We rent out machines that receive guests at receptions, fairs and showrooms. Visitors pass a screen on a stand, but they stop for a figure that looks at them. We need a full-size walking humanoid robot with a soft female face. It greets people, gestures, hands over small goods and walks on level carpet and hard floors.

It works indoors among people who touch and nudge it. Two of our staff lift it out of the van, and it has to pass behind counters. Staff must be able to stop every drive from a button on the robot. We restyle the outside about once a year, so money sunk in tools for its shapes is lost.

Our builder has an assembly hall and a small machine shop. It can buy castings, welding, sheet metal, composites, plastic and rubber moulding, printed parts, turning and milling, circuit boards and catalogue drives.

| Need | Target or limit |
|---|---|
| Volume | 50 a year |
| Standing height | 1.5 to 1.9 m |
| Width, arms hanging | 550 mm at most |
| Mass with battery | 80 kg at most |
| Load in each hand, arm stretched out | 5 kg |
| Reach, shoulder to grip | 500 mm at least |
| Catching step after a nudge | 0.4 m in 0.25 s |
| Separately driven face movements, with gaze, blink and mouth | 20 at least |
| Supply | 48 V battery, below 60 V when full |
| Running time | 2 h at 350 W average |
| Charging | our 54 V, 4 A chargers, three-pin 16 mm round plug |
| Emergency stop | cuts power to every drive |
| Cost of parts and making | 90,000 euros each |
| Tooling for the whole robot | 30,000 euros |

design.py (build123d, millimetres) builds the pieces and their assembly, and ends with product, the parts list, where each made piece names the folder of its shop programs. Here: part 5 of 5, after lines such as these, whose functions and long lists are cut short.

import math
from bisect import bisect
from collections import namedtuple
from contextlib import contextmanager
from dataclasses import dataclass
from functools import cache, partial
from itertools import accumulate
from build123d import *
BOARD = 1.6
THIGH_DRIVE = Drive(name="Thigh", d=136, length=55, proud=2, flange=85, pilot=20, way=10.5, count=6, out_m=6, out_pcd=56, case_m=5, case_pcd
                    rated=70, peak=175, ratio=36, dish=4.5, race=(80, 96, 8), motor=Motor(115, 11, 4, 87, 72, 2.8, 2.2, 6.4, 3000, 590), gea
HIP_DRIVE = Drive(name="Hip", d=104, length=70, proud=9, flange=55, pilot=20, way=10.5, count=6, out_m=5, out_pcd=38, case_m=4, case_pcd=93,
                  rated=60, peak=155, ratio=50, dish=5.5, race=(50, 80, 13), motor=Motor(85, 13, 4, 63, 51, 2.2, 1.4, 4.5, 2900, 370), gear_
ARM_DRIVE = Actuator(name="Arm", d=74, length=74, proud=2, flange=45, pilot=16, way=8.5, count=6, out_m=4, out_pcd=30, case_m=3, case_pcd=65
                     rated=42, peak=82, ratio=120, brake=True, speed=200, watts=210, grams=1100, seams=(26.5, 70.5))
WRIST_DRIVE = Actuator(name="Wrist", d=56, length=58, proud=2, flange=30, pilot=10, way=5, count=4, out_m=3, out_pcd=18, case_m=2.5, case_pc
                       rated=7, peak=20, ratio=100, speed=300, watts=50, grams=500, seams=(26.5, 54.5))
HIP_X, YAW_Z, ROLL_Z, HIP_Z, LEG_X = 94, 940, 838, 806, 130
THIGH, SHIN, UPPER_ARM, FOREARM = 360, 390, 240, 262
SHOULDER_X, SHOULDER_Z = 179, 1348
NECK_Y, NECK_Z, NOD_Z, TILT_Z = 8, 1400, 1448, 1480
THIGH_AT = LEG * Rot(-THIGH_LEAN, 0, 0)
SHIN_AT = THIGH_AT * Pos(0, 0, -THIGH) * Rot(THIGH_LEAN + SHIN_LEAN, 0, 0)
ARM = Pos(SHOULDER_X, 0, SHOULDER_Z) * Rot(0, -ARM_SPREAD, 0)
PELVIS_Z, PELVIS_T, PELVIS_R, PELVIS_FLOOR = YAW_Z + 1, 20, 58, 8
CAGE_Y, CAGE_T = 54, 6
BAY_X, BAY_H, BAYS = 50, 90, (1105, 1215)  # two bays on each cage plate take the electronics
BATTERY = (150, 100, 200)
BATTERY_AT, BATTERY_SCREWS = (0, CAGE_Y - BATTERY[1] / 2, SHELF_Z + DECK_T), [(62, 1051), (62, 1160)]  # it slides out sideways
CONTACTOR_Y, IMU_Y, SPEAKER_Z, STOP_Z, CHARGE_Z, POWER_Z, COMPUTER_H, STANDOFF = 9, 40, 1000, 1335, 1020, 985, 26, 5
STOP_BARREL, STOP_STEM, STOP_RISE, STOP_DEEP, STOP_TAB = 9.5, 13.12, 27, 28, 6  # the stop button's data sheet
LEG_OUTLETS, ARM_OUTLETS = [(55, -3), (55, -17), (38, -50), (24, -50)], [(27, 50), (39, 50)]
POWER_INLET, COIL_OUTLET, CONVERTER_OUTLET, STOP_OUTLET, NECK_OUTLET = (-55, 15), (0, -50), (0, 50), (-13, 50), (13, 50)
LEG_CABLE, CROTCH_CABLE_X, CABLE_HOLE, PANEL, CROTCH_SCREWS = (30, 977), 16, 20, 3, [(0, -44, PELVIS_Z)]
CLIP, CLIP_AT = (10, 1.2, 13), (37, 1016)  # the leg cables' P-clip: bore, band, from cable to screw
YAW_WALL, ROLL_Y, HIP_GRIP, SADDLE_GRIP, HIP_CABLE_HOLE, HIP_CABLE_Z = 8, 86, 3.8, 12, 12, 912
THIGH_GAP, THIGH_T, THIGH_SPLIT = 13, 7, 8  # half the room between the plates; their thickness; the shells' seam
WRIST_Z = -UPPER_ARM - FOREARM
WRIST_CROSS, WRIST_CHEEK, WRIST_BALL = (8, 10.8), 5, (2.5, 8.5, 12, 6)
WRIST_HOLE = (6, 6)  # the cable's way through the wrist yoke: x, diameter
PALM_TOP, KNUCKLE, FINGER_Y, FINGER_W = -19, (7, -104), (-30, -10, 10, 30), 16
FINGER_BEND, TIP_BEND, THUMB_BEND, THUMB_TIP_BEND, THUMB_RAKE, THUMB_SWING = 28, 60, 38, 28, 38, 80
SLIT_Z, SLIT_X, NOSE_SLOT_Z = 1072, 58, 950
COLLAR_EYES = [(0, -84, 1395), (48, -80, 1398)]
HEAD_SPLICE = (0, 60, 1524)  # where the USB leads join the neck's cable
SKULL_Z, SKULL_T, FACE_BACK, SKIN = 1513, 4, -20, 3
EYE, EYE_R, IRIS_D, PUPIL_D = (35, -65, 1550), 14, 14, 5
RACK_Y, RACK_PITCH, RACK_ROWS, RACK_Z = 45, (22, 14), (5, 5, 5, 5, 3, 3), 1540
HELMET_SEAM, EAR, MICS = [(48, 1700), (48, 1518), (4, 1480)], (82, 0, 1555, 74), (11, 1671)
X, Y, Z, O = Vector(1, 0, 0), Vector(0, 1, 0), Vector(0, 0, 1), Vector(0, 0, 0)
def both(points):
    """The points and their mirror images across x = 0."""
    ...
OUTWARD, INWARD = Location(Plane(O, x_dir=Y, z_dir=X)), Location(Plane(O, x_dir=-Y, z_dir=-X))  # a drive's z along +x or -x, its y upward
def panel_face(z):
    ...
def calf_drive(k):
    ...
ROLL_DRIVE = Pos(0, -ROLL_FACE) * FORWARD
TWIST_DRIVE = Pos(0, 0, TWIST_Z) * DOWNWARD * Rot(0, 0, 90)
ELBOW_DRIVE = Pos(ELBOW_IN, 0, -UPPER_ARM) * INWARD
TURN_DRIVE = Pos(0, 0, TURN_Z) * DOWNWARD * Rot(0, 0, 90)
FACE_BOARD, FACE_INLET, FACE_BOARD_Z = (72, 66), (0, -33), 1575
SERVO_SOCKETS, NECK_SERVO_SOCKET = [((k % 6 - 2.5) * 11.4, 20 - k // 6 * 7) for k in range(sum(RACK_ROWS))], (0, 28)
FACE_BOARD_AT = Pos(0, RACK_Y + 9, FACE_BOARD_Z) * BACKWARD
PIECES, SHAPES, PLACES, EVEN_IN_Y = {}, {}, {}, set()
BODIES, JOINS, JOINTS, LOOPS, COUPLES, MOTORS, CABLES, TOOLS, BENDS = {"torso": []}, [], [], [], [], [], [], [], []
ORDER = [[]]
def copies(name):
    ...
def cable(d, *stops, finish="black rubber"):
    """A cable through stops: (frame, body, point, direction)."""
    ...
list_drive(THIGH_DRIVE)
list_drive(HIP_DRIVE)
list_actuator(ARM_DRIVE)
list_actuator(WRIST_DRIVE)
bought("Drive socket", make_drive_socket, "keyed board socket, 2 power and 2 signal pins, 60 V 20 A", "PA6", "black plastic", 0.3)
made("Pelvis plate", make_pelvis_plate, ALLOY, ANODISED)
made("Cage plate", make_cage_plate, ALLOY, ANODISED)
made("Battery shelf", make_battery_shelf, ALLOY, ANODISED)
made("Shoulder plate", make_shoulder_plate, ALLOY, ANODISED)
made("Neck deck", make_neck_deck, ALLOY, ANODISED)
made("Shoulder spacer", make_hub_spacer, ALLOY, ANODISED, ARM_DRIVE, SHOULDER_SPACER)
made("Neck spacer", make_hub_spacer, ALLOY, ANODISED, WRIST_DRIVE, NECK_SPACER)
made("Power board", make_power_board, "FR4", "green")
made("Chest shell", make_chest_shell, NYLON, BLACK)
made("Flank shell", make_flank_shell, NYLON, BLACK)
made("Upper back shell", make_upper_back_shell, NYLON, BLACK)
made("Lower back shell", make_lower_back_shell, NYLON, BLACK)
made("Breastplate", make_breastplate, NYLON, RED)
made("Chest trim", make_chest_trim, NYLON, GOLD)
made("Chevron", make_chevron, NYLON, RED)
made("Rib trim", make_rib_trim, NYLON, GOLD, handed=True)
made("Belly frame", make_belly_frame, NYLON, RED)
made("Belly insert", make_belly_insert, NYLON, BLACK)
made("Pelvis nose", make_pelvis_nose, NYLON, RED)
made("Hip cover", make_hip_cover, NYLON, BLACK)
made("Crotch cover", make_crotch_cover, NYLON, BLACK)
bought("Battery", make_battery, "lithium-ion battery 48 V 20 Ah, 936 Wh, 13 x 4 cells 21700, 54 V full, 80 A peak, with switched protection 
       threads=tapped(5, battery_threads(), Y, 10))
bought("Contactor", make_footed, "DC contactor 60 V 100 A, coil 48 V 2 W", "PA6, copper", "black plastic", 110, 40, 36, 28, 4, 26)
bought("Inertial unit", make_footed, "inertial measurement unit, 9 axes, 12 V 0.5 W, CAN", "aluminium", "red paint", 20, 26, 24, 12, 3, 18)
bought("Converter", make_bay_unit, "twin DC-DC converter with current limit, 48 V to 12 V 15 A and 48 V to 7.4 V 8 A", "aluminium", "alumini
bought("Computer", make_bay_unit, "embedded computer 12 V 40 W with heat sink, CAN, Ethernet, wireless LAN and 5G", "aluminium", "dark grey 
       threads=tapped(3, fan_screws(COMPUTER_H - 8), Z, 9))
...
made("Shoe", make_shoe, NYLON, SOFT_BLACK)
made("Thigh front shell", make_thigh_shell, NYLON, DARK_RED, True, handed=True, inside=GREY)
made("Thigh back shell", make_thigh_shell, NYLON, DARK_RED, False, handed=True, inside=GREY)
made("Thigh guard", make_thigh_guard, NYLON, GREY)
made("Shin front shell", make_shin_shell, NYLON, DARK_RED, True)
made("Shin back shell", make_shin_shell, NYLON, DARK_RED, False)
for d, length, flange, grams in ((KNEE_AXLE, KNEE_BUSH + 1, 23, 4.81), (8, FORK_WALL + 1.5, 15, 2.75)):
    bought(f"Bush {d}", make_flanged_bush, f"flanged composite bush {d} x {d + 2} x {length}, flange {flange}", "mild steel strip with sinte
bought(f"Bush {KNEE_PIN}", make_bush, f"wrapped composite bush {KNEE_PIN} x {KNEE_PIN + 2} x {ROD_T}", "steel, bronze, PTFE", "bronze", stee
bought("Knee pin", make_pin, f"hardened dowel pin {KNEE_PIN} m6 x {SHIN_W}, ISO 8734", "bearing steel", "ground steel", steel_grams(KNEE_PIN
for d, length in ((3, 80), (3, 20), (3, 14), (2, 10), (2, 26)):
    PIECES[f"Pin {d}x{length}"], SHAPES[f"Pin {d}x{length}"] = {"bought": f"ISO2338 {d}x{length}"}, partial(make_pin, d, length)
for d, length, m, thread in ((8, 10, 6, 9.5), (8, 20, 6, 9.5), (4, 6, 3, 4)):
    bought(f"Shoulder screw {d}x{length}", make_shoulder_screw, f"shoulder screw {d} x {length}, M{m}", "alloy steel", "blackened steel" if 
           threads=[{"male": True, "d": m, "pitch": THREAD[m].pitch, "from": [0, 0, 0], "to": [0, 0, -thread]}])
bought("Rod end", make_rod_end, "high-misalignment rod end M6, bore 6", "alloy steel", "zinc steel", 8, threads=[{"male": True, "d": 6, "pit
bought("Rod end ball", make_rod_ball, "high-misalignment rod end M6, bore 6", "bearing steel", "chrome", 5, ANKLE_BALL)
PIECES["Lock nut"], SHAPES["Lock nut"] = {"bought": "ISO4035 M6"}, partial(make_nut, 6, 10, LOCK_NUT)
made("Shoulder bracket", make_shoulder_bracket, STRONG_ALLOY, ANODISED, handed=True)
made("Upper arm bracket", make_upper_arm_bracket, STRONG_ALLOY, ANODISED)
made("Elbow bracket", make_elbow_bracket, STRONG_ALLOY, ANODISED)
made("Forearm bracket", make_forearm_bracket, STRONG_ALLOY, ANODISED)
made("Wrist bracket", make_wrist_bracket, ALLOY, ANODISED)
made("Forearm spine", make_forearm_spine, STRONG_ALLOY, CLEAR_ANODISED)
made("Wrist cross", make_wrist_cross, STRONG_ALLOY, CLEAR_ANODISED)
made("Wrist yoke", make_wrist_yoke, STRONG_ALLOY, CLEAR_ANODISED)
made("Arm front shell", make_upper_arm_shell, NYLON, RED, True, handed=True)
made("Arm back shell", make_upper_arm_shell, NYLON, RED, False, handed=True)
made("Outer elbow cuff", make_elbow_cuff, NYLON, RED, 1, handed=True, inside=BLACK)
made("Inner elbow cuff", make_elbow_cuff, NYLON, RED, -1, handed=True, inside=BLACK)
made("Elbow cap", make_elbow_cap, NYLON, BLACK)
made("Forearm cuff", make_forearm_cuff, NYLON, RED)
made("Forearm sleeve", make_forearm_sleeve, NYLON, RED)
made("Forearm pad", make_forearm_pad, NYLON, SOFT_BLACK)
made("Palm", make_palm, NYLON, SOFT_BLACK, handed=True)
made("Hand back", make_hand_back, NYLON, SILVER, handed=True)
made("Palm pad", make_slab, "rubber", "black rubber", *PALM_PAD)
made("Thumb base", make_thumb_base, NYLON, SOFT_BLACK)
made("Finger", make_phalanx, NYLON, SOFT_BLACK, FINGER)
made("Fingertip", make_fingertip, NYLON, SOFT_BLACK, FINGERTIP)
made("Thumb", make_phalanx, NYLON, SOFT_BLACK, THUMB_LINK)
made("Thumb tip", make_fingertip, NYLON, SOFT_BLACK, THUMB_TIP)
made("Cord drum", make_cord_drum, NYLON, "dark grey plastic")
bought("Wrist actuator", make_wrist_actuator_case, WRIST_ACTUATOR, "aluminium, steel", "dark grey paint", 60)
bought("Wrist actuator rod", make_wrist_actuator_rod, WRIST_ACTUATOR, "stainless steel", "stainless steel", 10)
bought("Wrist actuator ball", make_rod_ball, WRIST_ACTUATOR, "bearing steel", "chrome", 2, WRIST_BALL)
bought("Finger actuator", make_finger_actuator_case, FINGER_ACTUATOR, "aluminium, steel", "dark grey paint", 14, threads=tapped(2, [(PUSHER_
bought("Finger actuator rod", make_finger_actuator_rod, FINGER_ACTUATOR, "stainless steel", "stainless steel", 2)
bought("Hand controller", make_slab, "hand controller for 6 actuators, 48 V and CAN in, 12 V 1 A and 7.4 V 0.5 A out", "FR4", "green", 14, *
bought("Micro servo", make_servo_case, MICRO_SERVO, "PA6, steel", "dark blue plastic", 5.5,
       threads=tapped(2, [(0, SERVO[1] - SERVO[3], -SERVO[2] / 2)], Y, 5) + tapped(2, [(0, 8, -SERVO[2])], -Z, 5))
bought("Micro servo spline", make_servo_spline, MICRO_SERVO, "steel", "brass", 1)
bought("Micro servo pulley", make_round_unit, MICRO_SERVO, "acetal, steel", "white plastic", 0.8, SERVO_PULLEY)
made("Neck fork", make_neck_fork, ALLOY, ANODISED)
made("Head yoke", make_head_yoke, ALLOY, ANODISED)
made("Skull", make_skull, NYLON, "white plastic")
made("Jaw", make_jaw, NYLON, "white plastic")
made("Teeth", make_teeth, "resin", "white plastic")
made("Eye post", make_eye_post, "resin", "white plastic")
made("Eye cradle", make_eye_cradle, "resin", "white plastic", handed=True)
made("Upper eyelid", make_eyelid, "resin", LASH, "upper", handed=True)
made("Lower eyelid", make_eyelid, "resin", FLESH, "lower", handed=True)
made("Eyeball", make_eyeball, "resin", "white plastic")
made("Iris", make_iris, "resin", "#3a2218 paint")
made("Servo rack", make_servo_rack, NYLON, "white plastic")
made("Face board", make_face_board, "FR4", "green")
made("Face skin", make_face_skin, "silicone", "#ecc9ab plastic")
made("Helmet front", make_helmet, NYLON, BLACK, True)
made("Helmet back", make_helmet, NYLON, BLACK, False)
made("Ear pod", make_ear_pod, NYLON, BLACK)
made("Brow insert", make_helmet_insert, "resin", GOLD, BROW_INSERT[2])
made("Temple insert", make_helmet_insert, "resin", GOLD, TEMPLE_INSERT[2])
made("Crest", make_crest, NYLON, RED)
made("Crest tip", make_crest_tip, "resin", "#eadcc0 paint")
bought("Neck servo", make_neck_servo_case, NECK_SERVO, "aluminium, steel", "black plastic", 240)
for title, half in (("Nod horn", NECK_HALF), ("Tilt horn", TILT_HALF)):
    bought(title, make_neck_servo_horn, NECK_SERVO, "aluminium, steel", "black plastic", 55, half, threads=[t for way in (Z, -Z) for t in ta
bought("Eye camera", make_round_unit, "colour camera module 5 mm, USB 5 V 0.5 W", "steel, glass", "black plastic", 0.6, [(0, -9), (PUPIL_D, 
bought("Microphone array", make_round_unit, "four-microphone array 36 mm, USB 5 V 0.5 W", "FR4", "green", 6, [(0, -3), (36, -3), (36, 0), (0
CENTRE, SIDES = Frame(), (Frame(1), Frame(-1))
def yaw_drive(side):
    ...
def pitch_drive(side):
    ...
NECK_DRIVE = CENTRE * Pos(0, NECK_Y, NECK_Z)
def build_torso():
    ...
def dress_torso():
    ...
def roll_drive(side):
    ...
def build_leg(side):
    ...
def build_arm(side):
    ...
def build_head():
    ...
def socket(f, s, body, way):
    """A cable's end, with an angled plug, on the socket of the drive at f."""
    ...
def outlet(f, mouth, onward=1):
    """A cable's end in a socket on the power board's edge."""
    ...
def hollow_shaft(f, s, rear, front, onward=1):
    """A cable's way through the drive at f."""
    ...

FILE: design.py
def wire_leg(side):
    hand, s, at, shin = side.hand, THIGH_DRIVE, side * THIGH_AT, side * SHIN_AT
    hip, saddle, thigh, calf = (f"{hand} {link}" for link in ("hip", "saddle", "thigh", "shin"))
    pitch, knee = at * Pos(-THIGH_GAP - THIGH_T, 0) * OUTWARD, at * Pos(THIGH_GAP + THIGH_T - s.proud, 0) * INWARD
    back = ROLL_Y + HIP_DRIVE.length
    for mouth, y, end in ((LEG_OUTLETS[0], 26, [socket(yaw_drive(side), HIP_DRIVE, "torso", (-0.3, 0, 0.95))]), (LEG_OUTLETS[1], 0, [
            *hollow_shaft(yaw_drive(side), HIP_DRIVE, "torso", hip), (side, hip, (HIP_X, 22, HIP_CABLE_Z), Y), (side, hip, (HIP_X, ROLL_Y + 5, HIP_CABLE_Z), Y),
            (side, hip, (HIP_X, back + 6, 892), (0, 0.4, -0.9)), socket(roll_drive(side), HIP_DRIVE, hip, -Y)])):
        cable(5, outlet(side, mouth), (side, "torso", (79, -57, BAYS[0] + mouth[1]), (0.5, 0.85, -0.1)), (side, "torso", (88, y - 14, 1056), (0, 0.3, -1)), *end)
    for mouth, dx, end in ((LEG_OUTLETS[2], 2.5, [socket(pitch, s, saddle, (0, -0.95, 0.3))]), (LEG_OUTLETS[3], -2.5, [
            (side, "torso", (40, -8, 846), (0.3, 0.1, -1)), (pitch, saddle, (0, 11, -s.length - 11), -Y), *hollow_shaft(pitch, s, saddle, thigh), (at, thigh, (-1, 0, 0), X)])):
        x, z, low = LEG_CABLE[0] + dx, LEG_CABLE[1], CROTCH_CABLE_X + dx
        cable(5, outlet(side, mouth), (side, "torso", (CLIP_AT[0] + dx, -CAGE_Y - CAGE_T - CLIP[0] / 2 - CLIP[1], CLIP_AT[1]), -Z), (side, "torso", (x + 3, -73, z + 14), (-0.2, 0, -1)),
              (side, "torso", (x, -57, z), (0, 1, -0.15)), (side, "torso", (low + 4, -22, 954), (-0.2, 0.3, -1)), (side, "torso", (low, -11, 896), (0.1, 0.1, -1)), *end)
    # The fourth cable is spliced between the thigh plates, to the knee drive and the two ankle drives
    cable(4, (at, thigh, (-1, 0, 0), X), *hollow_shaft(knee, s, thigh, thigh, -1), (knee, thigh, (0, 9, -s.length - 3), Y), socket(knee, s, thigh, Y))
    for k in (0, 1):
        x = 3 - 6 * k
        cable(4, (at, thigh, (-1, 0, 0), Y), (at, thigh, (-1, 18, -x), Y), (at, thigh, (x, 58, -72), (0, 0.1, -1)), (at, thigh, (x, 27, -280), (0, -0.1, -1)),
              (at, thigh, (x, 28, -THIGH), -Z), (shin, calf, (14 + 5 * k, 32, -30), (0.8, -0.2, -0.5)), (shin, calf, (18 + 5 * k, 0, -44), (0, -1, -0.2)), (shin, calf, (18 + 5 * k, -46, -74), (0, -0.5, -1)),
              *[(shin, calf, (24, -52, -140), -Z)] * k, socket(shin * calf_drive(k), ARM_DRIVE, calf, (1, 0, 0)))


def wire_arm(side):
    hand, s, at, top, board = side.hand, ARM_DRIVE, side * ARM, side * Pos(SHOULDER_X, 0, SHOULDER_Z), -CAGE_Y - CAGE_T - STANDOFF - 7
    shoulder, upper, lower, elbow, forearm = (f"{hand} {link}" for link in ("shoulder", "upper arm", "elbow carrier", "elbow", "forearm"))
    roll, twist, bend, turn = top * ROLL_DRIVE, at * TWIST_DRIVE, at * ELBOW_DRIVE, at * TURN_DRIVE
    for mouth, dx, end in ((ARM_OUTLETS[0], 0, [socket(pitch_drive(side), s, "torso", (0.5, 0.6, 0.6))]), (ARM_OUTLETS[1], 6, [
            (side, "torso", (22, -8, SHOULDER_Z - 16), (0, 0.5, 0.85)), *hollow_shaft(pitch_drive(side), s, "torso", shoulder), (top, shoulder, (-48, 0, -0.5), (1, 0, -0.2)),
            (top, shoulder, (-37, 2, -18), (0.4, 0.3, -0.85)), (top, shoulder, (-32, 38, -41), (0.2, 1, 0)), (top, shoulder, (-12, 56, -14), (0.6, 0, 0.8)), *hollow_shaft(roll, s, shoulder, upper),
            (at, upper, (0, -45, -12), -Z), (at, upper, (0, -39, -38), (0, 0.7, -0.7)), (at, upper, (0, -28, -39.5), Y), (at, upper, (0, -10, -41), (0, 1, -0.3)), *hollow_shaft(twist, s, upper, lower), (at, lower, (14, 0, -164), (0.5, 0, -0.85)),
            (at, lower, (37, 0, -200), (0.3, 0, -1)), (at, lower, (41.5, 0, -228), -Z), *hollow_shaft(bend, s, lower, elbow), (at, elbow, (-48, 0, -252), -Z), (at, elbow, (-42, 0, -278), (0.7, 0, -0.7)),
            (at, elbow, (-14, 0, -281), X), *hollow_shaft(turn, WRIST_DRIVE, elbow, forearm), (at, forearm, (14, 0, -364), (0.7, 0, -0.7)), (at, forearm, (18, 0, -450), -Z),
            (at, f"{hand} hand", (20, 0, WRIST_Z - 2), (-0.2, 0, -1)), (at, f"{hand} hand", (11, 0, WRIST_Z - 9), (-0.9, 0, -0.4)), (at, f"{hand} hand", (WRIST_HOLE[0], 0, WRIST_Z + PALM_TOP + WRIST_CHEEK - 1), -Z),
            (at, f"{hand} hand", (WRIST_HOLE[0], 0, WRIST_Z + PALM_TOP), -Z),
            (at, f"{hand} hand", (1, 0, WRIST_Z - 40), (-0.6, 0, -0.8))])):
        cable(4, outlet(side, mouth), (side, "torso", (mouth[0] + 9, board - 6, 1160), X), (side, "torso", (60 + dx, board + 4, 1215), Z), (side, "torso", (50 + dx, -57, 1300), (-0.3, 0.7, 0.6)), *end)
    for f, body, link in ((roll, shoulder, s), (twist, upper, s), (bend, lower, s), (turn, elbow, WRIST_DRIVE)):
        cable(2, (f, body, (0, 3, -link.length - 3), Y), socket(f, link, body, Y))
    for y in (1, -1):
        cable(2, (at, forearm, (18, 0, -420), (0, y * 0.4, -0.9)), (at, f"{hand} {'back' if y > 0 else 'front'} wrist actuator", (17, y * 11, -440), (-0.3, y * 0.5, -0.8)))


def wire_torso():
    f, board, back = CENTRE, -CAGE_Y - CAGE_T - STANDOFF - 7, CAGE_Y + CAGE_T + 10

    def lead(d, *stops, finish="black rubber"):
        cable(d, *((f, "torso", *stop[-2:]) for stop in stops), finish=finish)

    minus, plus = (outlet(f, (POWER_INLET[0], POWER_INLET[1] + dz), -1) for dz in (3.6, -3.6))
    plug, deck, (hole_x, hole_z) = BATTERY_AT[2] + BATTERY[2] + 10, PELVIS_Z + PELVIS_T, LEG_CABLE
    relay = deck + 29
    lead(7, ((8, -22, plug), Z), ((50, -22, plug + 22), X), ((84, 0, 1200), -Z), ((87, 44, 1036), -Z), ((70, 47, 1017), (-1, 0, -0.3)), ((34, 44, 1012), (-1, -0.2, -0.2)), ((10, CONTACTOR_Y + 9, relay), (0, -0.5, -1)), finish="red rubber")
    lead(7, ((-8, -22, plug), Z), ((-50, -22, plug + 22), -X), ((-84, -14, 1200), -Z), ((-78, -57, 1125), (0.5, -0.85, -0.1)), minus)
    lead(7, ((10, CONTACTOR_Y - 9, relay), Z), ((30, -36, 1010), (0.2, -0.8, 0.2)), ((0, -44, 1021), -X), ((-76, -44, 1022), (-1, 0, 0.1)), ((-90, -40, 1070), Z), ((-78, -57, 1112), (0.5, -0.85, 0.1)), plus, finish="red rubber")
    for mouth in (CONVERTER_OUTLET, NECK_OUTLET):
        lead(4, outlet(f, mouth), ((mouth[0], board, 1167), Z))
    lead(3, ((0, panel_face(POWER_Z)[1] - 33, POWER_Z), (-0.9, -0.2, 0.3)), ((-46, 68, 1020), (-0.6, 0, 0.8)), ((-83, 57, 1100), (-0.3, -0.8, 0.5)), ((-84, 26, 1200), Z), ((-40, 6, plug + 18), X), ((4, -13, plug), -Z))
    lead(3, ((0, panel_face(STOP_Z)[1] - STOP_DEEP, STOP_Z), -Y), ((0, 44, 1300), (0, -0.8, -0.6)), ((-30, -57, 1290), (-0.4, -0.8, -0.3)), ((-72, board + 4, 1215), -Z), ((-40, board - 12, 1161), X), outlet(f, STOP_OUTLET, -1))
    lead(3, ((0, panel_face(CHARGE_Z)[1] - 16, CHARGE_Z), -Y), ((-50, 70, 1040), (-0.8, -0.1, 0.6)), ((-78, 57, 1105), (-0.3, -0.8, 0.5)), ((-84, 20, 1200), Z), ((-40, 0, plug + 18), X), ((0, -16, plug), -Z))
    lead(3, ((-10, CONTACTOR_Y - 9, relay), Z), ((-24, -30, 990), (-0.3, -0.9, -0.3)), ((-hole_x, -57, hole_z + 5), (0, -1, 0.1)), ((-22, -76, 1010), (0.3, 0, 1)), outlet(f, COIL_OUTLET, -1))
    lead(3, ((8, IMU_Y, deck + 12), Z), ((hole_x, 57, hole_z), Y), ((20, back, 1056), Z))
    lead(4, ((0, board, 1263), Z), ((0, -57, 1290), (0, 1, 0.2)), ((20, 57, 1290), (0, 1, -0.2)), ((20, back, 1263), -Z))
    lead(4, ((20, back, 1167), -Z), ((20, back, 1153), -Z))
    lead(3, ((0, -38, SPEAKER_Z), Y), ((-2, 9, 1002), Y), ((26, 40, 990), (0.3, 0.8, -0.5)), ((hole_x + 2, 57, hole_z + 4), Y), ((30, back, 1056), Z))
    for z in BAYS:
        lead(2, ((30, back + 22, z), X), ((42, back + 17, z), (0.3, -1, 0)))
    for x, y, z in both(COLLAR_EYES):
        lead(2, ((x, y + 19, z), -Z), ((x * 0.8, -63, 1382), (-x / 60, 0, -1)), ((x / 2, -60, 1364), (0, 0.8, -0.6)), ((x / 3 - 20, -20, 1310), (0, 1, -0.2)), ((x / 4 - 20, 57, 1296), (0, 1, -0.3)), ((x / 4 - 20, back, 1263), -Z))
    lead(3, ((0, -101, NOSE_SLOT_Z), Y), ((0, -82, NOSE_SLOT_Z), Y), ((-24, -70, 966), (-0.5, 0.6, 0.6)), ((-hole_x, -57, hole_z - 5), Y), ((-30, -20, 980), (0, 0.9, 0.4)), ((-30, 10, 985), Y),
         ((-hole_x, 57, hole_z), Y), ((-30, back, 1056), Z))
    cable(4, (f, "torso", (8, board, 1263), Z), (f, "torso", (6, -57, 1300), (0, 0.9, 0.4)), *hollow_shaft(NECK_DRIVE, WRIST_DRIVE, "torso", "neck"), (f, "neck", (0, NECK_Y, 1415), Z), (f, "neck", (0, NECK_Y + 14, 1427), Y),
          (f, "neck", (0, 56, 1460), Z), (f, "head", (0, 60, SKULL_Z), Z), (f, "head", HEAD_SPLICE, Z))
    cable(4, (f, "head", HEAD_SPLICE, Z), (f * FACE_BOARD_AT, "head", (FACE_INLET[0], FACE_INLET[1] + 3, BOARD + 4.4), Y))
    cable(3, (f, "torso", (NECK_OUTLET[0], board - 4, 1159), X), (f, "torso", (56, board - 4, 1180), Z), (f, "torso", (56, board - 4, 1250), Z), (f, "torso", (14, -57, 1300), (0, 0.9, 0.4)), socket(NECK_DRIVE, WRIST_DRIVE, "torso", (0, 0.9, 0.4)))
    cable(3, (f * FACE_BOARD_AT, "head", (*NECK_SERVO_SOCKET, BOARD + 2), Z), (f, "head", (2, 66, 1590), -Z), (f, "head", (4, 68, 1545), -Z), (f, "head", (4, 60, SKULL_Z), -Z),
          (f, "neck servo", (12, NECK_Y + 22.5, 1456), -Y))
    cable(3, (f, "head", HEAD_SPLICE, (0, 0.6, 0.8)), (f, "head", (-4, 68, 1545), Z), (f, "head", (-6, 65, 1600), (0, -0.15, 1)), (f, "head", (0, MICS[0] + 12, MICS[1] - 3.5), (0, -0.6, 0.8)))
    for side in SIDES:
        cable(1.2, (side * Pos(EYE), f"{side.hand} eye", (3.5, -2, 0), (0.4, 1, 0)), (side, "head", (30, -10, 1526), (-0.4, 1, 0)), (side, "head", (2, RACK_Y, 1526), Y), (side, "head", HEAD_SPLICE, (0, 0.6, -0.8)))


build_torso()
for limb in SIDES:
    build_leg(limb)
dress_torso()
for limb in SIDES:
    build_arm(limb)
build_head()
for limb in SIDES:
    wire_leg(limb)
    wire_arm(limb)
wire_torso()


if __name__ == "__main__":
    assembly = Compound(children=[
        *copies("Pelvis plate"),  # Pelvis plate
        *copies("Hip drive housing"),  # Hip drive housing
        *copies("Hip rotor bearing outer ring"),  # Hip rotor bearing outer ring
        *copies("Hip rotor bearing inner ring"),  # Hip rotor bearing inner ring
        *copies("Hip motor stator"),  # Hip motor stator
        *copies("Hip rotor shaft"),  # Hip rotor shaft
        *copies("Hip motor rotor"),  # Hip motor rotor
        *copies("Hip motor encoder"),  # Hip motor encoder
        *copies("Hip sun wheel"),  # Hip sun wheel
        *copies("Hip planet carrier"),  # Hip planet carrier
        *copies("Hip output encoder"),  # Hip output encoder
        *copies("Hip ring gear"),  # Hip ring gear
        *copies("Hip drive nose"),  # Hip drive nose
        *copies("Hip output bearing outer ring"),  # Hip output bearing outer ring
        *copies("Hip output bearing inner ring"),  # Hip output bearing inner ring
        *copies("Hip lip seal"),  # Hip lip seal
        *copies("Hip drive hub"),  # Hip drive hub
        *copies("Spring pin 5x24"),  # Spring pin 5x24
        *copies("Hip drive cover"),  # Hip drive cover
        *copies("Hip driver board"),  # Hip driver board
        *copies("Drive socket"),  # Drive socket
        *copies("Screw M2x5"),  # Screw M2x5
        *copies("Hip shaft liner"),  # Hip shaft liner
        *copies("Hip cover"),  # Hip cover
        *copies("Screw button M4x14"),  # Screw button M4x14
        *copies("Screw M4x40"),  # Screw M4x40
        *copies("Contactor"),  # Contactor
        *copies("Screw M4x10"),  # Screw M4x10
        *copies("Inertial unit"),  # Inertial unit
        *copies("Screw M3x8"),  # Screw M3x8
        *copies("Cage plate"),  # Cage plate
        *copies("Screw M5x16"),  # Screw M5x16
        *copies("Battery shelf"),  # Battery shelf
        *copies("Screw M4x14"),  # Screw M4x14
        *copies("Shoulder plate"),  # Shoulder plate
        *copies("Arm drive"),  # Arm drive
        *copies("Arm drive output"),  # Arm drive output
        *copies("Spring pin 4x32"),  # Spring pin 4x32
        *copies("Screw M3x14"),  # Screw M3x14
        *copies("Neck deck"),  # Neck deck
        *copies("Wrist drive"),  # Wrist drive
        *copies("Wrist drive output"),  # Wrist drive output
        *copies("Spring pin 2.5x20"),  # Spring pin 2.5x20
        *copies("Screw M2.5x12"),  # Screw M2.5x12
        *copies("Cage grommet"),  # Cage grommet
        *copies("Battery"),  # Battery
        *copies("Screw M5x14"),  # Screw M5x14
        *copies("P-clip"),  # P-clip
        *copies("Screw M4x8"),  # Screw M4x8
        *copies("Speaker"),  # Speaker
        *copies("Board spacer"),  # Board spacer
        *copies("Power board"),  # Power board
        *copies("Screw M3x12"),  # Screw M3x12
        *copies("Converter"),  # Converter
        *copies("Computer"),  # Computer
        *copies("Fan"),  # Fan
        *copies("Screw M3x30"),  # Screw M3x30
        *copies("Yaw bracket"),  # Yaw bracket
        *copies("Hip grommet"),  # Hip grommet
        *copies("Screw M5x30"),  # Screw M5x30
        *copies("Screw button M4x12"),  # Screw button M4x12
        *copies("Hip saddle"),  # Hip saddle
        *copies("Screw M5x35"),  # Screw M5x35
        *copies("Thigh drive housing"),  # Thigh drive housing
        *copies("Thigh rotor bearing outer ring"),  # Thigh rotor bearing outer ring
        *copies("Thigh rotor bearing inner ring"),  # Thigh rotor bearing inner ring
        *copies("Thigh motor stator"),  # Thigh motor stator
        *copies("Thigh rotor shaft"),  # Thigh rotor shaft
        *copies("Thigh motor rotor"),  # Thigh motor rotor
        *copies("Thigh motor encoder"),  # Thigh motor encoder
        *copies("Thigh sun wheel"),  # Thigh sun wheel
        *copies("Thigh planet carrier"),  # Thigh planet carrier
        *copies("Thigh output encoder"),  # Thigh output encoder
        *copies("Thigh ring gear"),  # Thigh ring gear
        *copies("Thigh drive nose"),  # Thigh drive nose
        *copies("Thigh output bearing outer ring"),  # Thigh output bearing outer ring
        *copies("Thigh output bearing inner ring"),  # Thigh output bearing inner ring
        *copies("Thigh lip seal"),  # Thigh lip seal
        *copies("Thigh drive hub"),  # Thigh drive hub
        *copies("Spring pin 5x20"),  # Spring pin 5x20
        *copies("Thigh drive cover"),  # Thigh drive cover
        *copies("Thigh driver board"),  # Thigh driver board
        *copies("Thigh shaft liner"),  # Thigh shaft liner
        *copies("Screw M5x28"),  # Screw M5x28
        *copies("Inner thigh plate"),  # Inner thigh plate
        *copies("Screw M6x20"),  # Screw M6x20
        *copies("Bush 15"),  # Bush 15
        *copies("Thigh web"),  # Thigh web
        *copies("Shin frame"),  # Shin frame
        *copies("Knee rod"),  # Knee rod
        *copies("Bush 12"),  # Bush 12
        *copies("Knee pin"),  # Knee pin
        *copies("Calf plate"),  # Calf plate
        *copies("Spring pin 4x10"),  # Spring pin 4x10
        *copies("Ankle crank"),  # Ankle crank
        *copies("Screw M4x20"),  # Screw M4x20
        *copies("Ankle fork"),  # Ankle fork
        *copies("Bush 8"),  # Bush 8
        *copies("Ankle cross"),  # Ankle cross
        *copies("Shoulder screw 8x10"),  # Shoulder screw 8x10
        *copies("Foot yoke"),  # Foot yoke
        *copies("Shoulder screw 8x20"),  # Shoulder screw 8x20
        *copies("Outer ankle rod"),  # Outer ankle rod
        *copies("Lock nut"),  # Lock nut
        *copies("Rod end"),  # Rod end
        *copies("Rod end ball"),  # Rod end ball
        *copies("Screw button M6x25"),  # Screw button M6x25
        *copies("Screw button M6x30"),  # Screw button M6x30
        *copies("Inner ankle rod"),  # Inner ankle rod
        *copies("Foot plate"),  # Foot plate
        *copies("Shoe"),  # Shoe

        *copies("Screw tapping 2.9x9.5"),  # Screw tapping 2.9x9.5
        *copies("Sole"),  # Sole
        *copies("Outer thigh plate"),  # Outer thigh plate
        *copies("Screw M5x40"),  # Screw M5x40
        *copies("Knee crank"),  # Knee crank
        *copies("Knee axle"),  # Knee axle
        *copies("Knee cap"),  # Knee cap
        *copies("Screw M6x12"),  # Screw M6x12
        *copies("Hip strap"),  # Hip strap
        *copies("Screw M5x20"),  # Screw M5x20
        *copies("Shin front shell"),  # Shin front shell
        *copies("Screw button M4x10"),  # Screw button M4x10
        *copies("Shin back shell"),  # Shin back shell
        *copies("Left thigh front shell"),  # Left thigh front shell
        *copies("Screw button M4x8"),  # Screw button M4x8
        *copies("Left thigh back shell"),  # Left thigh back shell
        *copies("Thigh guard"),  # Thigh guard
        *copies("Screw M4x12"),  # Screw M4x12
        *copies("Right thigh front shell"),  # Right thigh front shell
        *copies("Right thigh back shell"),  # Right thigh back shell
        *copies("Crotch cover"),  # Crotch cover
        *copies("Flank shell"),  # Flank shell
        *copies("Chest shell"),  # Chest shell
        *copies("Collar camera"),  # Collar camera
        *copies("Lower back shell"),  # Lower back shell
        *copies("Charging socket"),  # Charging socket
        *copies("Panel nut"),  # Panel nut
        *copies("Power button"),  # Power button
        *copies("Power button plunger"),  # Power button plunger
        *copies("Power button nut"),  # Power button nut
        *copies("Upper back shell"),  # Upper back shell
        *copies("Stop button"),  # Stop button
        *copies("Stop button head"),  # Stop button head
        *copies("Stop button nut"),  # Stop button nut
        *copies("Stop button contacts"),  # Stop button contacts
        *copies("Screw button M3x10"),  # Screw button M3x10
        *copies("Belly frame"),  # Belly frame
        *copies("Belly insert"),  # Belly insert
        *copies("Pelvis nose"),  # Pelvis nose
        *copies("Depth camera"),  # Depth camera
        *copies("Left rib trim"),  # Left rib trim
        *copies("Right rib trim"),  # Right rib trim
        *copies("Chevron"),  # Chevron
        *copies("Breastplate"),  # Breastplate
        *copies("Chest trim"),  # Chest trim
        *copies("Shoulder spacer"),  # Shoulder spacer
        *copies("Left shoulder bracket"),  # Left shoulder bracket
        *copies("Screw M4x35"),  # Screw M4x35
        *copies("Upper arm bracket"),  # Upper arm bracket
        *copies("Screw M4x16"),  # Screw M4x16
        *copies("Elbow bracket"),  # Elbow bracket
        *copies("Forearm bracket"),  # Forearm bracket
        *copies("Spring pin 2.5x10"),  # Spring pin 2.5x10
        *copies("Forearm cuff"),  # Forearm cuff
        *copies("Screw tapping 2.9x16"),  # Screw tapping 2.9x16
        *copies("Wrist bracket"),  # Wrist bracket
        *copies("Forearm spine"),  # Forearm spine
        *copies("Wrist cross"),  # Wrist cross
        *copies("Shoulder screw 4x6"),  # Shoulder screw 4x6
        *copies("Wrist actuator"),  # Wrist actuator
        *copies("Wrist actuator rod"),  # Wrist actuator rod
        *copies("Wrist actuator ball"),  # Wrist actuator ball
        *copies("Screw M2.5x16"),  # Screw M2.5x16
        *copies("Forearm sleeve"),  # Forearm sleeve
        *copies("Screw button M3x8"),  # Screw button M3x8
        *copies("Left palm"),  # Left palm
        *copies("Thumb base"),  # Thumb base
        *copies("Thumb"),  # Thumb
        *copies("Thumb tip"),  # Thumb tip
        *copies("Pin 3x14"),  # Pin 3x14
        *copies("Cord drum"),  # Cord drum
        *copies("Finger actuator"),  # Finger actuator
        *copies("Finger actuator rod"),  # Finger actuator rod
        *copies("Pin 2x10"),  # Pin 2x10
        *copies("Screw M2x6"),  # Screw M2x6
        *copies("Pin 3x20"),  # Pin 3x20
        *copies("Micro servo"),  # Micro servo
        *copies("Micro servo spline"),  # Micro servo spline
        *copies("Pin 2x26"),  # Pin 2x26
        *copies("Finger"),  # Finger
        *copies("Fingertip"),  # Fingertip
        *copies("Pin 3x80"),  # Pin 3x80
        *copies("Hand controller"),  # Hand controller
        *copies("Palm pad"),  # Palm pad
        *copies("Screw tapping 2.2x6.5"),  # Screw tapping 2.2x6.5
        *copies("Left hand back"),  # Left hand back
        *copies("Wrist yoke"),  # Wrist yoke
        *copies("Wrist cable bush"),  # Wrist cable bush
        *copies("Forearm pad"),  # Forearm pad
        *copies("Elbow cap"),  # Elbow cap
        *copies("Left outer elbow cuff"),  # Left outer elbow cuff
        *copies("Left inner elbow cuff"),  # Left inner elbow cuff
        *copies("Left arm front shell"),  # Left arm front shell
        *copies("Left arm back shell"),  # Left arm back shell
        *copies("Right shoulder bracket"),  # Right shoulder bracket
        *copies("Right palm"),  # Right palm
        *copies("Right hand back"),  # Right hand back
        *copies("Right outer elbow cuff"),  # Right outer elbow cuff
        *copies("Right inner elbow cuff"),  # Right inner elbow cuff
        *copies("Right arm front shell"),  # Right arm front shell
        *copies("Right arm back shell"),  # Right arm back shell
        *copies("Neck spacer"),  # Neck spacer
        *copies("Neck cable bush"),  # Neck cable bush
        *copies("Neck fork"),  # Neck fork
        *copies("Screw M3x20"),  # Screw M3x20
        *copies("Neck servo"),  # Neck servo
        *copies("Nod horn"),  # Nod horn
        *copies("Tilt horn"),  # Tilt horn
        *copies("Screw button M3x12"),  # Screw button M3x12
        *copies("Skull"),  # Skull
        *copies("Head yoke"),  # Head yoke
        *copies("Left eye cradle"),  # Left eye cradle
        *copies("Eyeball"),  # Eyeball
        *copies("Iris"),  # Iris
        *copies("Eye camera"),  # Eye camera
        *copies("Left upper eyelid"),  # Left upper eyelid
        *copies("Left lower eyelid"),  # Left lower eyelid
        *copies("Eye post"),  # Eye post
        *copies("Screw tapping 2.2x16"),  # Screw tapping 2.2x16
        *copies("Screw tapping 2.2x9.5"),  # Screw tapping 2.2x9.5
        *copies("Right eye cradle"),  # Right eye cradle
        *copies("Right upper eyelid"),  # Right upper eyelid
        *copies("Right lower eyelid"),  # Right lower eyelid
        *copies("Teeth"),  # Teeth
        *copies("Jaw"),  # Jaw
        *copies("Servo rack"),  # Servo rack
        *copies("Micro servo pulley"),  # Micro servo pulley
        *copies("Face board"),  # Face board
        *copies("Screw tapping 2.9x13"),  # Screw tapping 2.9x13
        *copies("Face skin"),  # Face skin
        *copies("Helmet front"),  # Helmet front
        *copies("Microphone array"),  # Microphone array
        *copies("Helmet back"),  # Helmet back
        *copies("Ear pod"),  # Ear pod
        *copies("Brow insert"),  # Brow insert
        *copies("Temple insert"),  # Temple insert
        *copies("Crest"),  # Crest
        *copies("Crest tip"),  # Crest tip
    ])
    SHOW = [
        {"move": {"neck yaw": 35, "left eye pan": 15, "right eye pan": -15, "right shoulder pitch": 45, "right shoulder roll": 25, "right arm twist": 20, "right elbow": 100,
                  "right forearm twist": -70, "right index finger": -FINGER_BEND, "right middle finger": -FINGER_BEND, "right ring finger": -FINGER_BEND, "right little finger": -FINGER_BEND}, "seconds": 1.3},
        {"move": {"right wrist yaw": 25, "right wrist pitch": -20, "right arm twist": -15, "right thumb swing": 40, "neck roll": 10, "jaw": 3, "left upper lid": 30, "right upper lid": 30}, "seconds": 0.7},
        {"move": {"right wrist yaw": 0, "right wrist pitch": 0, "neck yaw": -30, "neck roll": 0, "neck pitch": 12, "jaw": 0, "left upper lid": 0, "right upper lid": 0, "left eye pan": 0, "right eye pan": 0,
                  "left shoulder pitch": 30, "left shoulder roll": 20, "left arm twist": -40, "left elbow": 70, "left forearm twist": 80, "left wrist pitch": -25, "left wrist yaw": 15,
                  "left index finger": -FINGER_BEND, "left middle finger": -FINGER_BEND, "left ring finger": -FINGER_BEND, "left little finger": -FINGER_BEND}, "seconds": 1},
        {"move": {"neck yaw": 0, "neck pitch": 0, "left hip pitch": 45, "left knee": 65, "left hip yaw": 15, "left hip roll": 8, "left ankle pitch": -15, "left ankle roll": 8,
                  "right shoulder pitch": 30, "right shoulder roll": 0, "right arm twist": 0, "right elbow": 45, "right forearm twist": 0, "right thumb swing": 0,
                  "left shoulder pitch": -25, "left shoulder roll": 0, "left arm twist": 0, "left elbow": 20, "left forearm twist": 0, "left wrist pitch": 0, "left wrist yaw": 0}, "seconds": 1},
        {"move": {"left hip pitch": 0, "left knee": 0, "left hip yaw": 0, "left hip roll": 0, "left ankle pitch": 0, "left ankle roll": 0, "left shoulder pitch": 0, "right shoulder pitch": 0}, "seconds": 0.7},
        {"move": {"right hip pitch": 45, "right knee": 65, "right hip yaw": 15, "right hip roll": 8, "right ankle pitch": -15, "right ankle roll": 8, "left shoulder pitch": 30, "left elbow": 45,
                  "right shoulder pitch": -25, "right elbow": 20}, "seconds": 0.9},
        {"move": {"right hip pitch": 0, "right knee": 0, "right hip yaw": 0, "right hip roll": 0, "right ankle pitch": 0, "right ankle roll": 0, "left shoulder pitch": 0, "left elbow": 0,
                  "right shoulder pitch": 0, "right elbow": 0}, "seconds": 0.8}]
    product = {
        "name": "Xia Lan S02 humanoid robot", "yearly": 50, "balances": True,
        "pieces": PIECES, "bodies": BODIES, "joins": JOINS, "joints": JOINTS, "loops": LOOPS, "couples": COUPLES, "drives": MOTORS, "bends": BENDS, "tools": TOOLS, "order": ORDER[0], "show": SHOW,
        # The power button switches the battery's protection board; the charging socket leads to that board, from a separate 54 V 4 A charger.
        # 48 V drives, 80 A peak: battery, contactor, power board, with a 20 A fuse for each leg and a 7.5 A fuse for each arm and for the neck.
        #   Each drive has its driver inside, which takes its motor, both encoders, the thermistor and, in the arms and ankles, the brake; the leads inside a drive are left out
        #   Each leg has four 5 mm cables (48 V on 1 mm2, and CAN): hip yaw, hip roll, hip pitch, and one for the knee and the two ankle drives.
        #   Each arm has two 4 mm cables: shoulder pitch, and one through the hollow shafts with a branch to each drive, the wrist actuators and the hand controller.
        #   The hand controller feeds the five finger actuators and the thumb's servo. The neck's outlet feeds the neck yaw drive and the converter's 7.4 V half.
        # 48 V live, 7.5 A fuse: the converter's 12 V half, and through the stop button the contactor's coil. The button cuts every motor and leaves the computers running;
        #   once it is released, the drives wait for the motion computer to enable them again.
        # 12 V, 15 A: both computers with their fans; on them the inertial unit, cameras, microphones and speaker.
        # 7.4 V, 8 A, through the neck's hollow shaft: the face board, and on it the 26 face servos and the neck servo. The head's USB leads are drawn as part of this cable
        "cables": CABLES,
        "spec": {"grams": 69000, "size": [None, None, 1690], "volts": 48, "watts": 350, "run_hours": 2},
    }
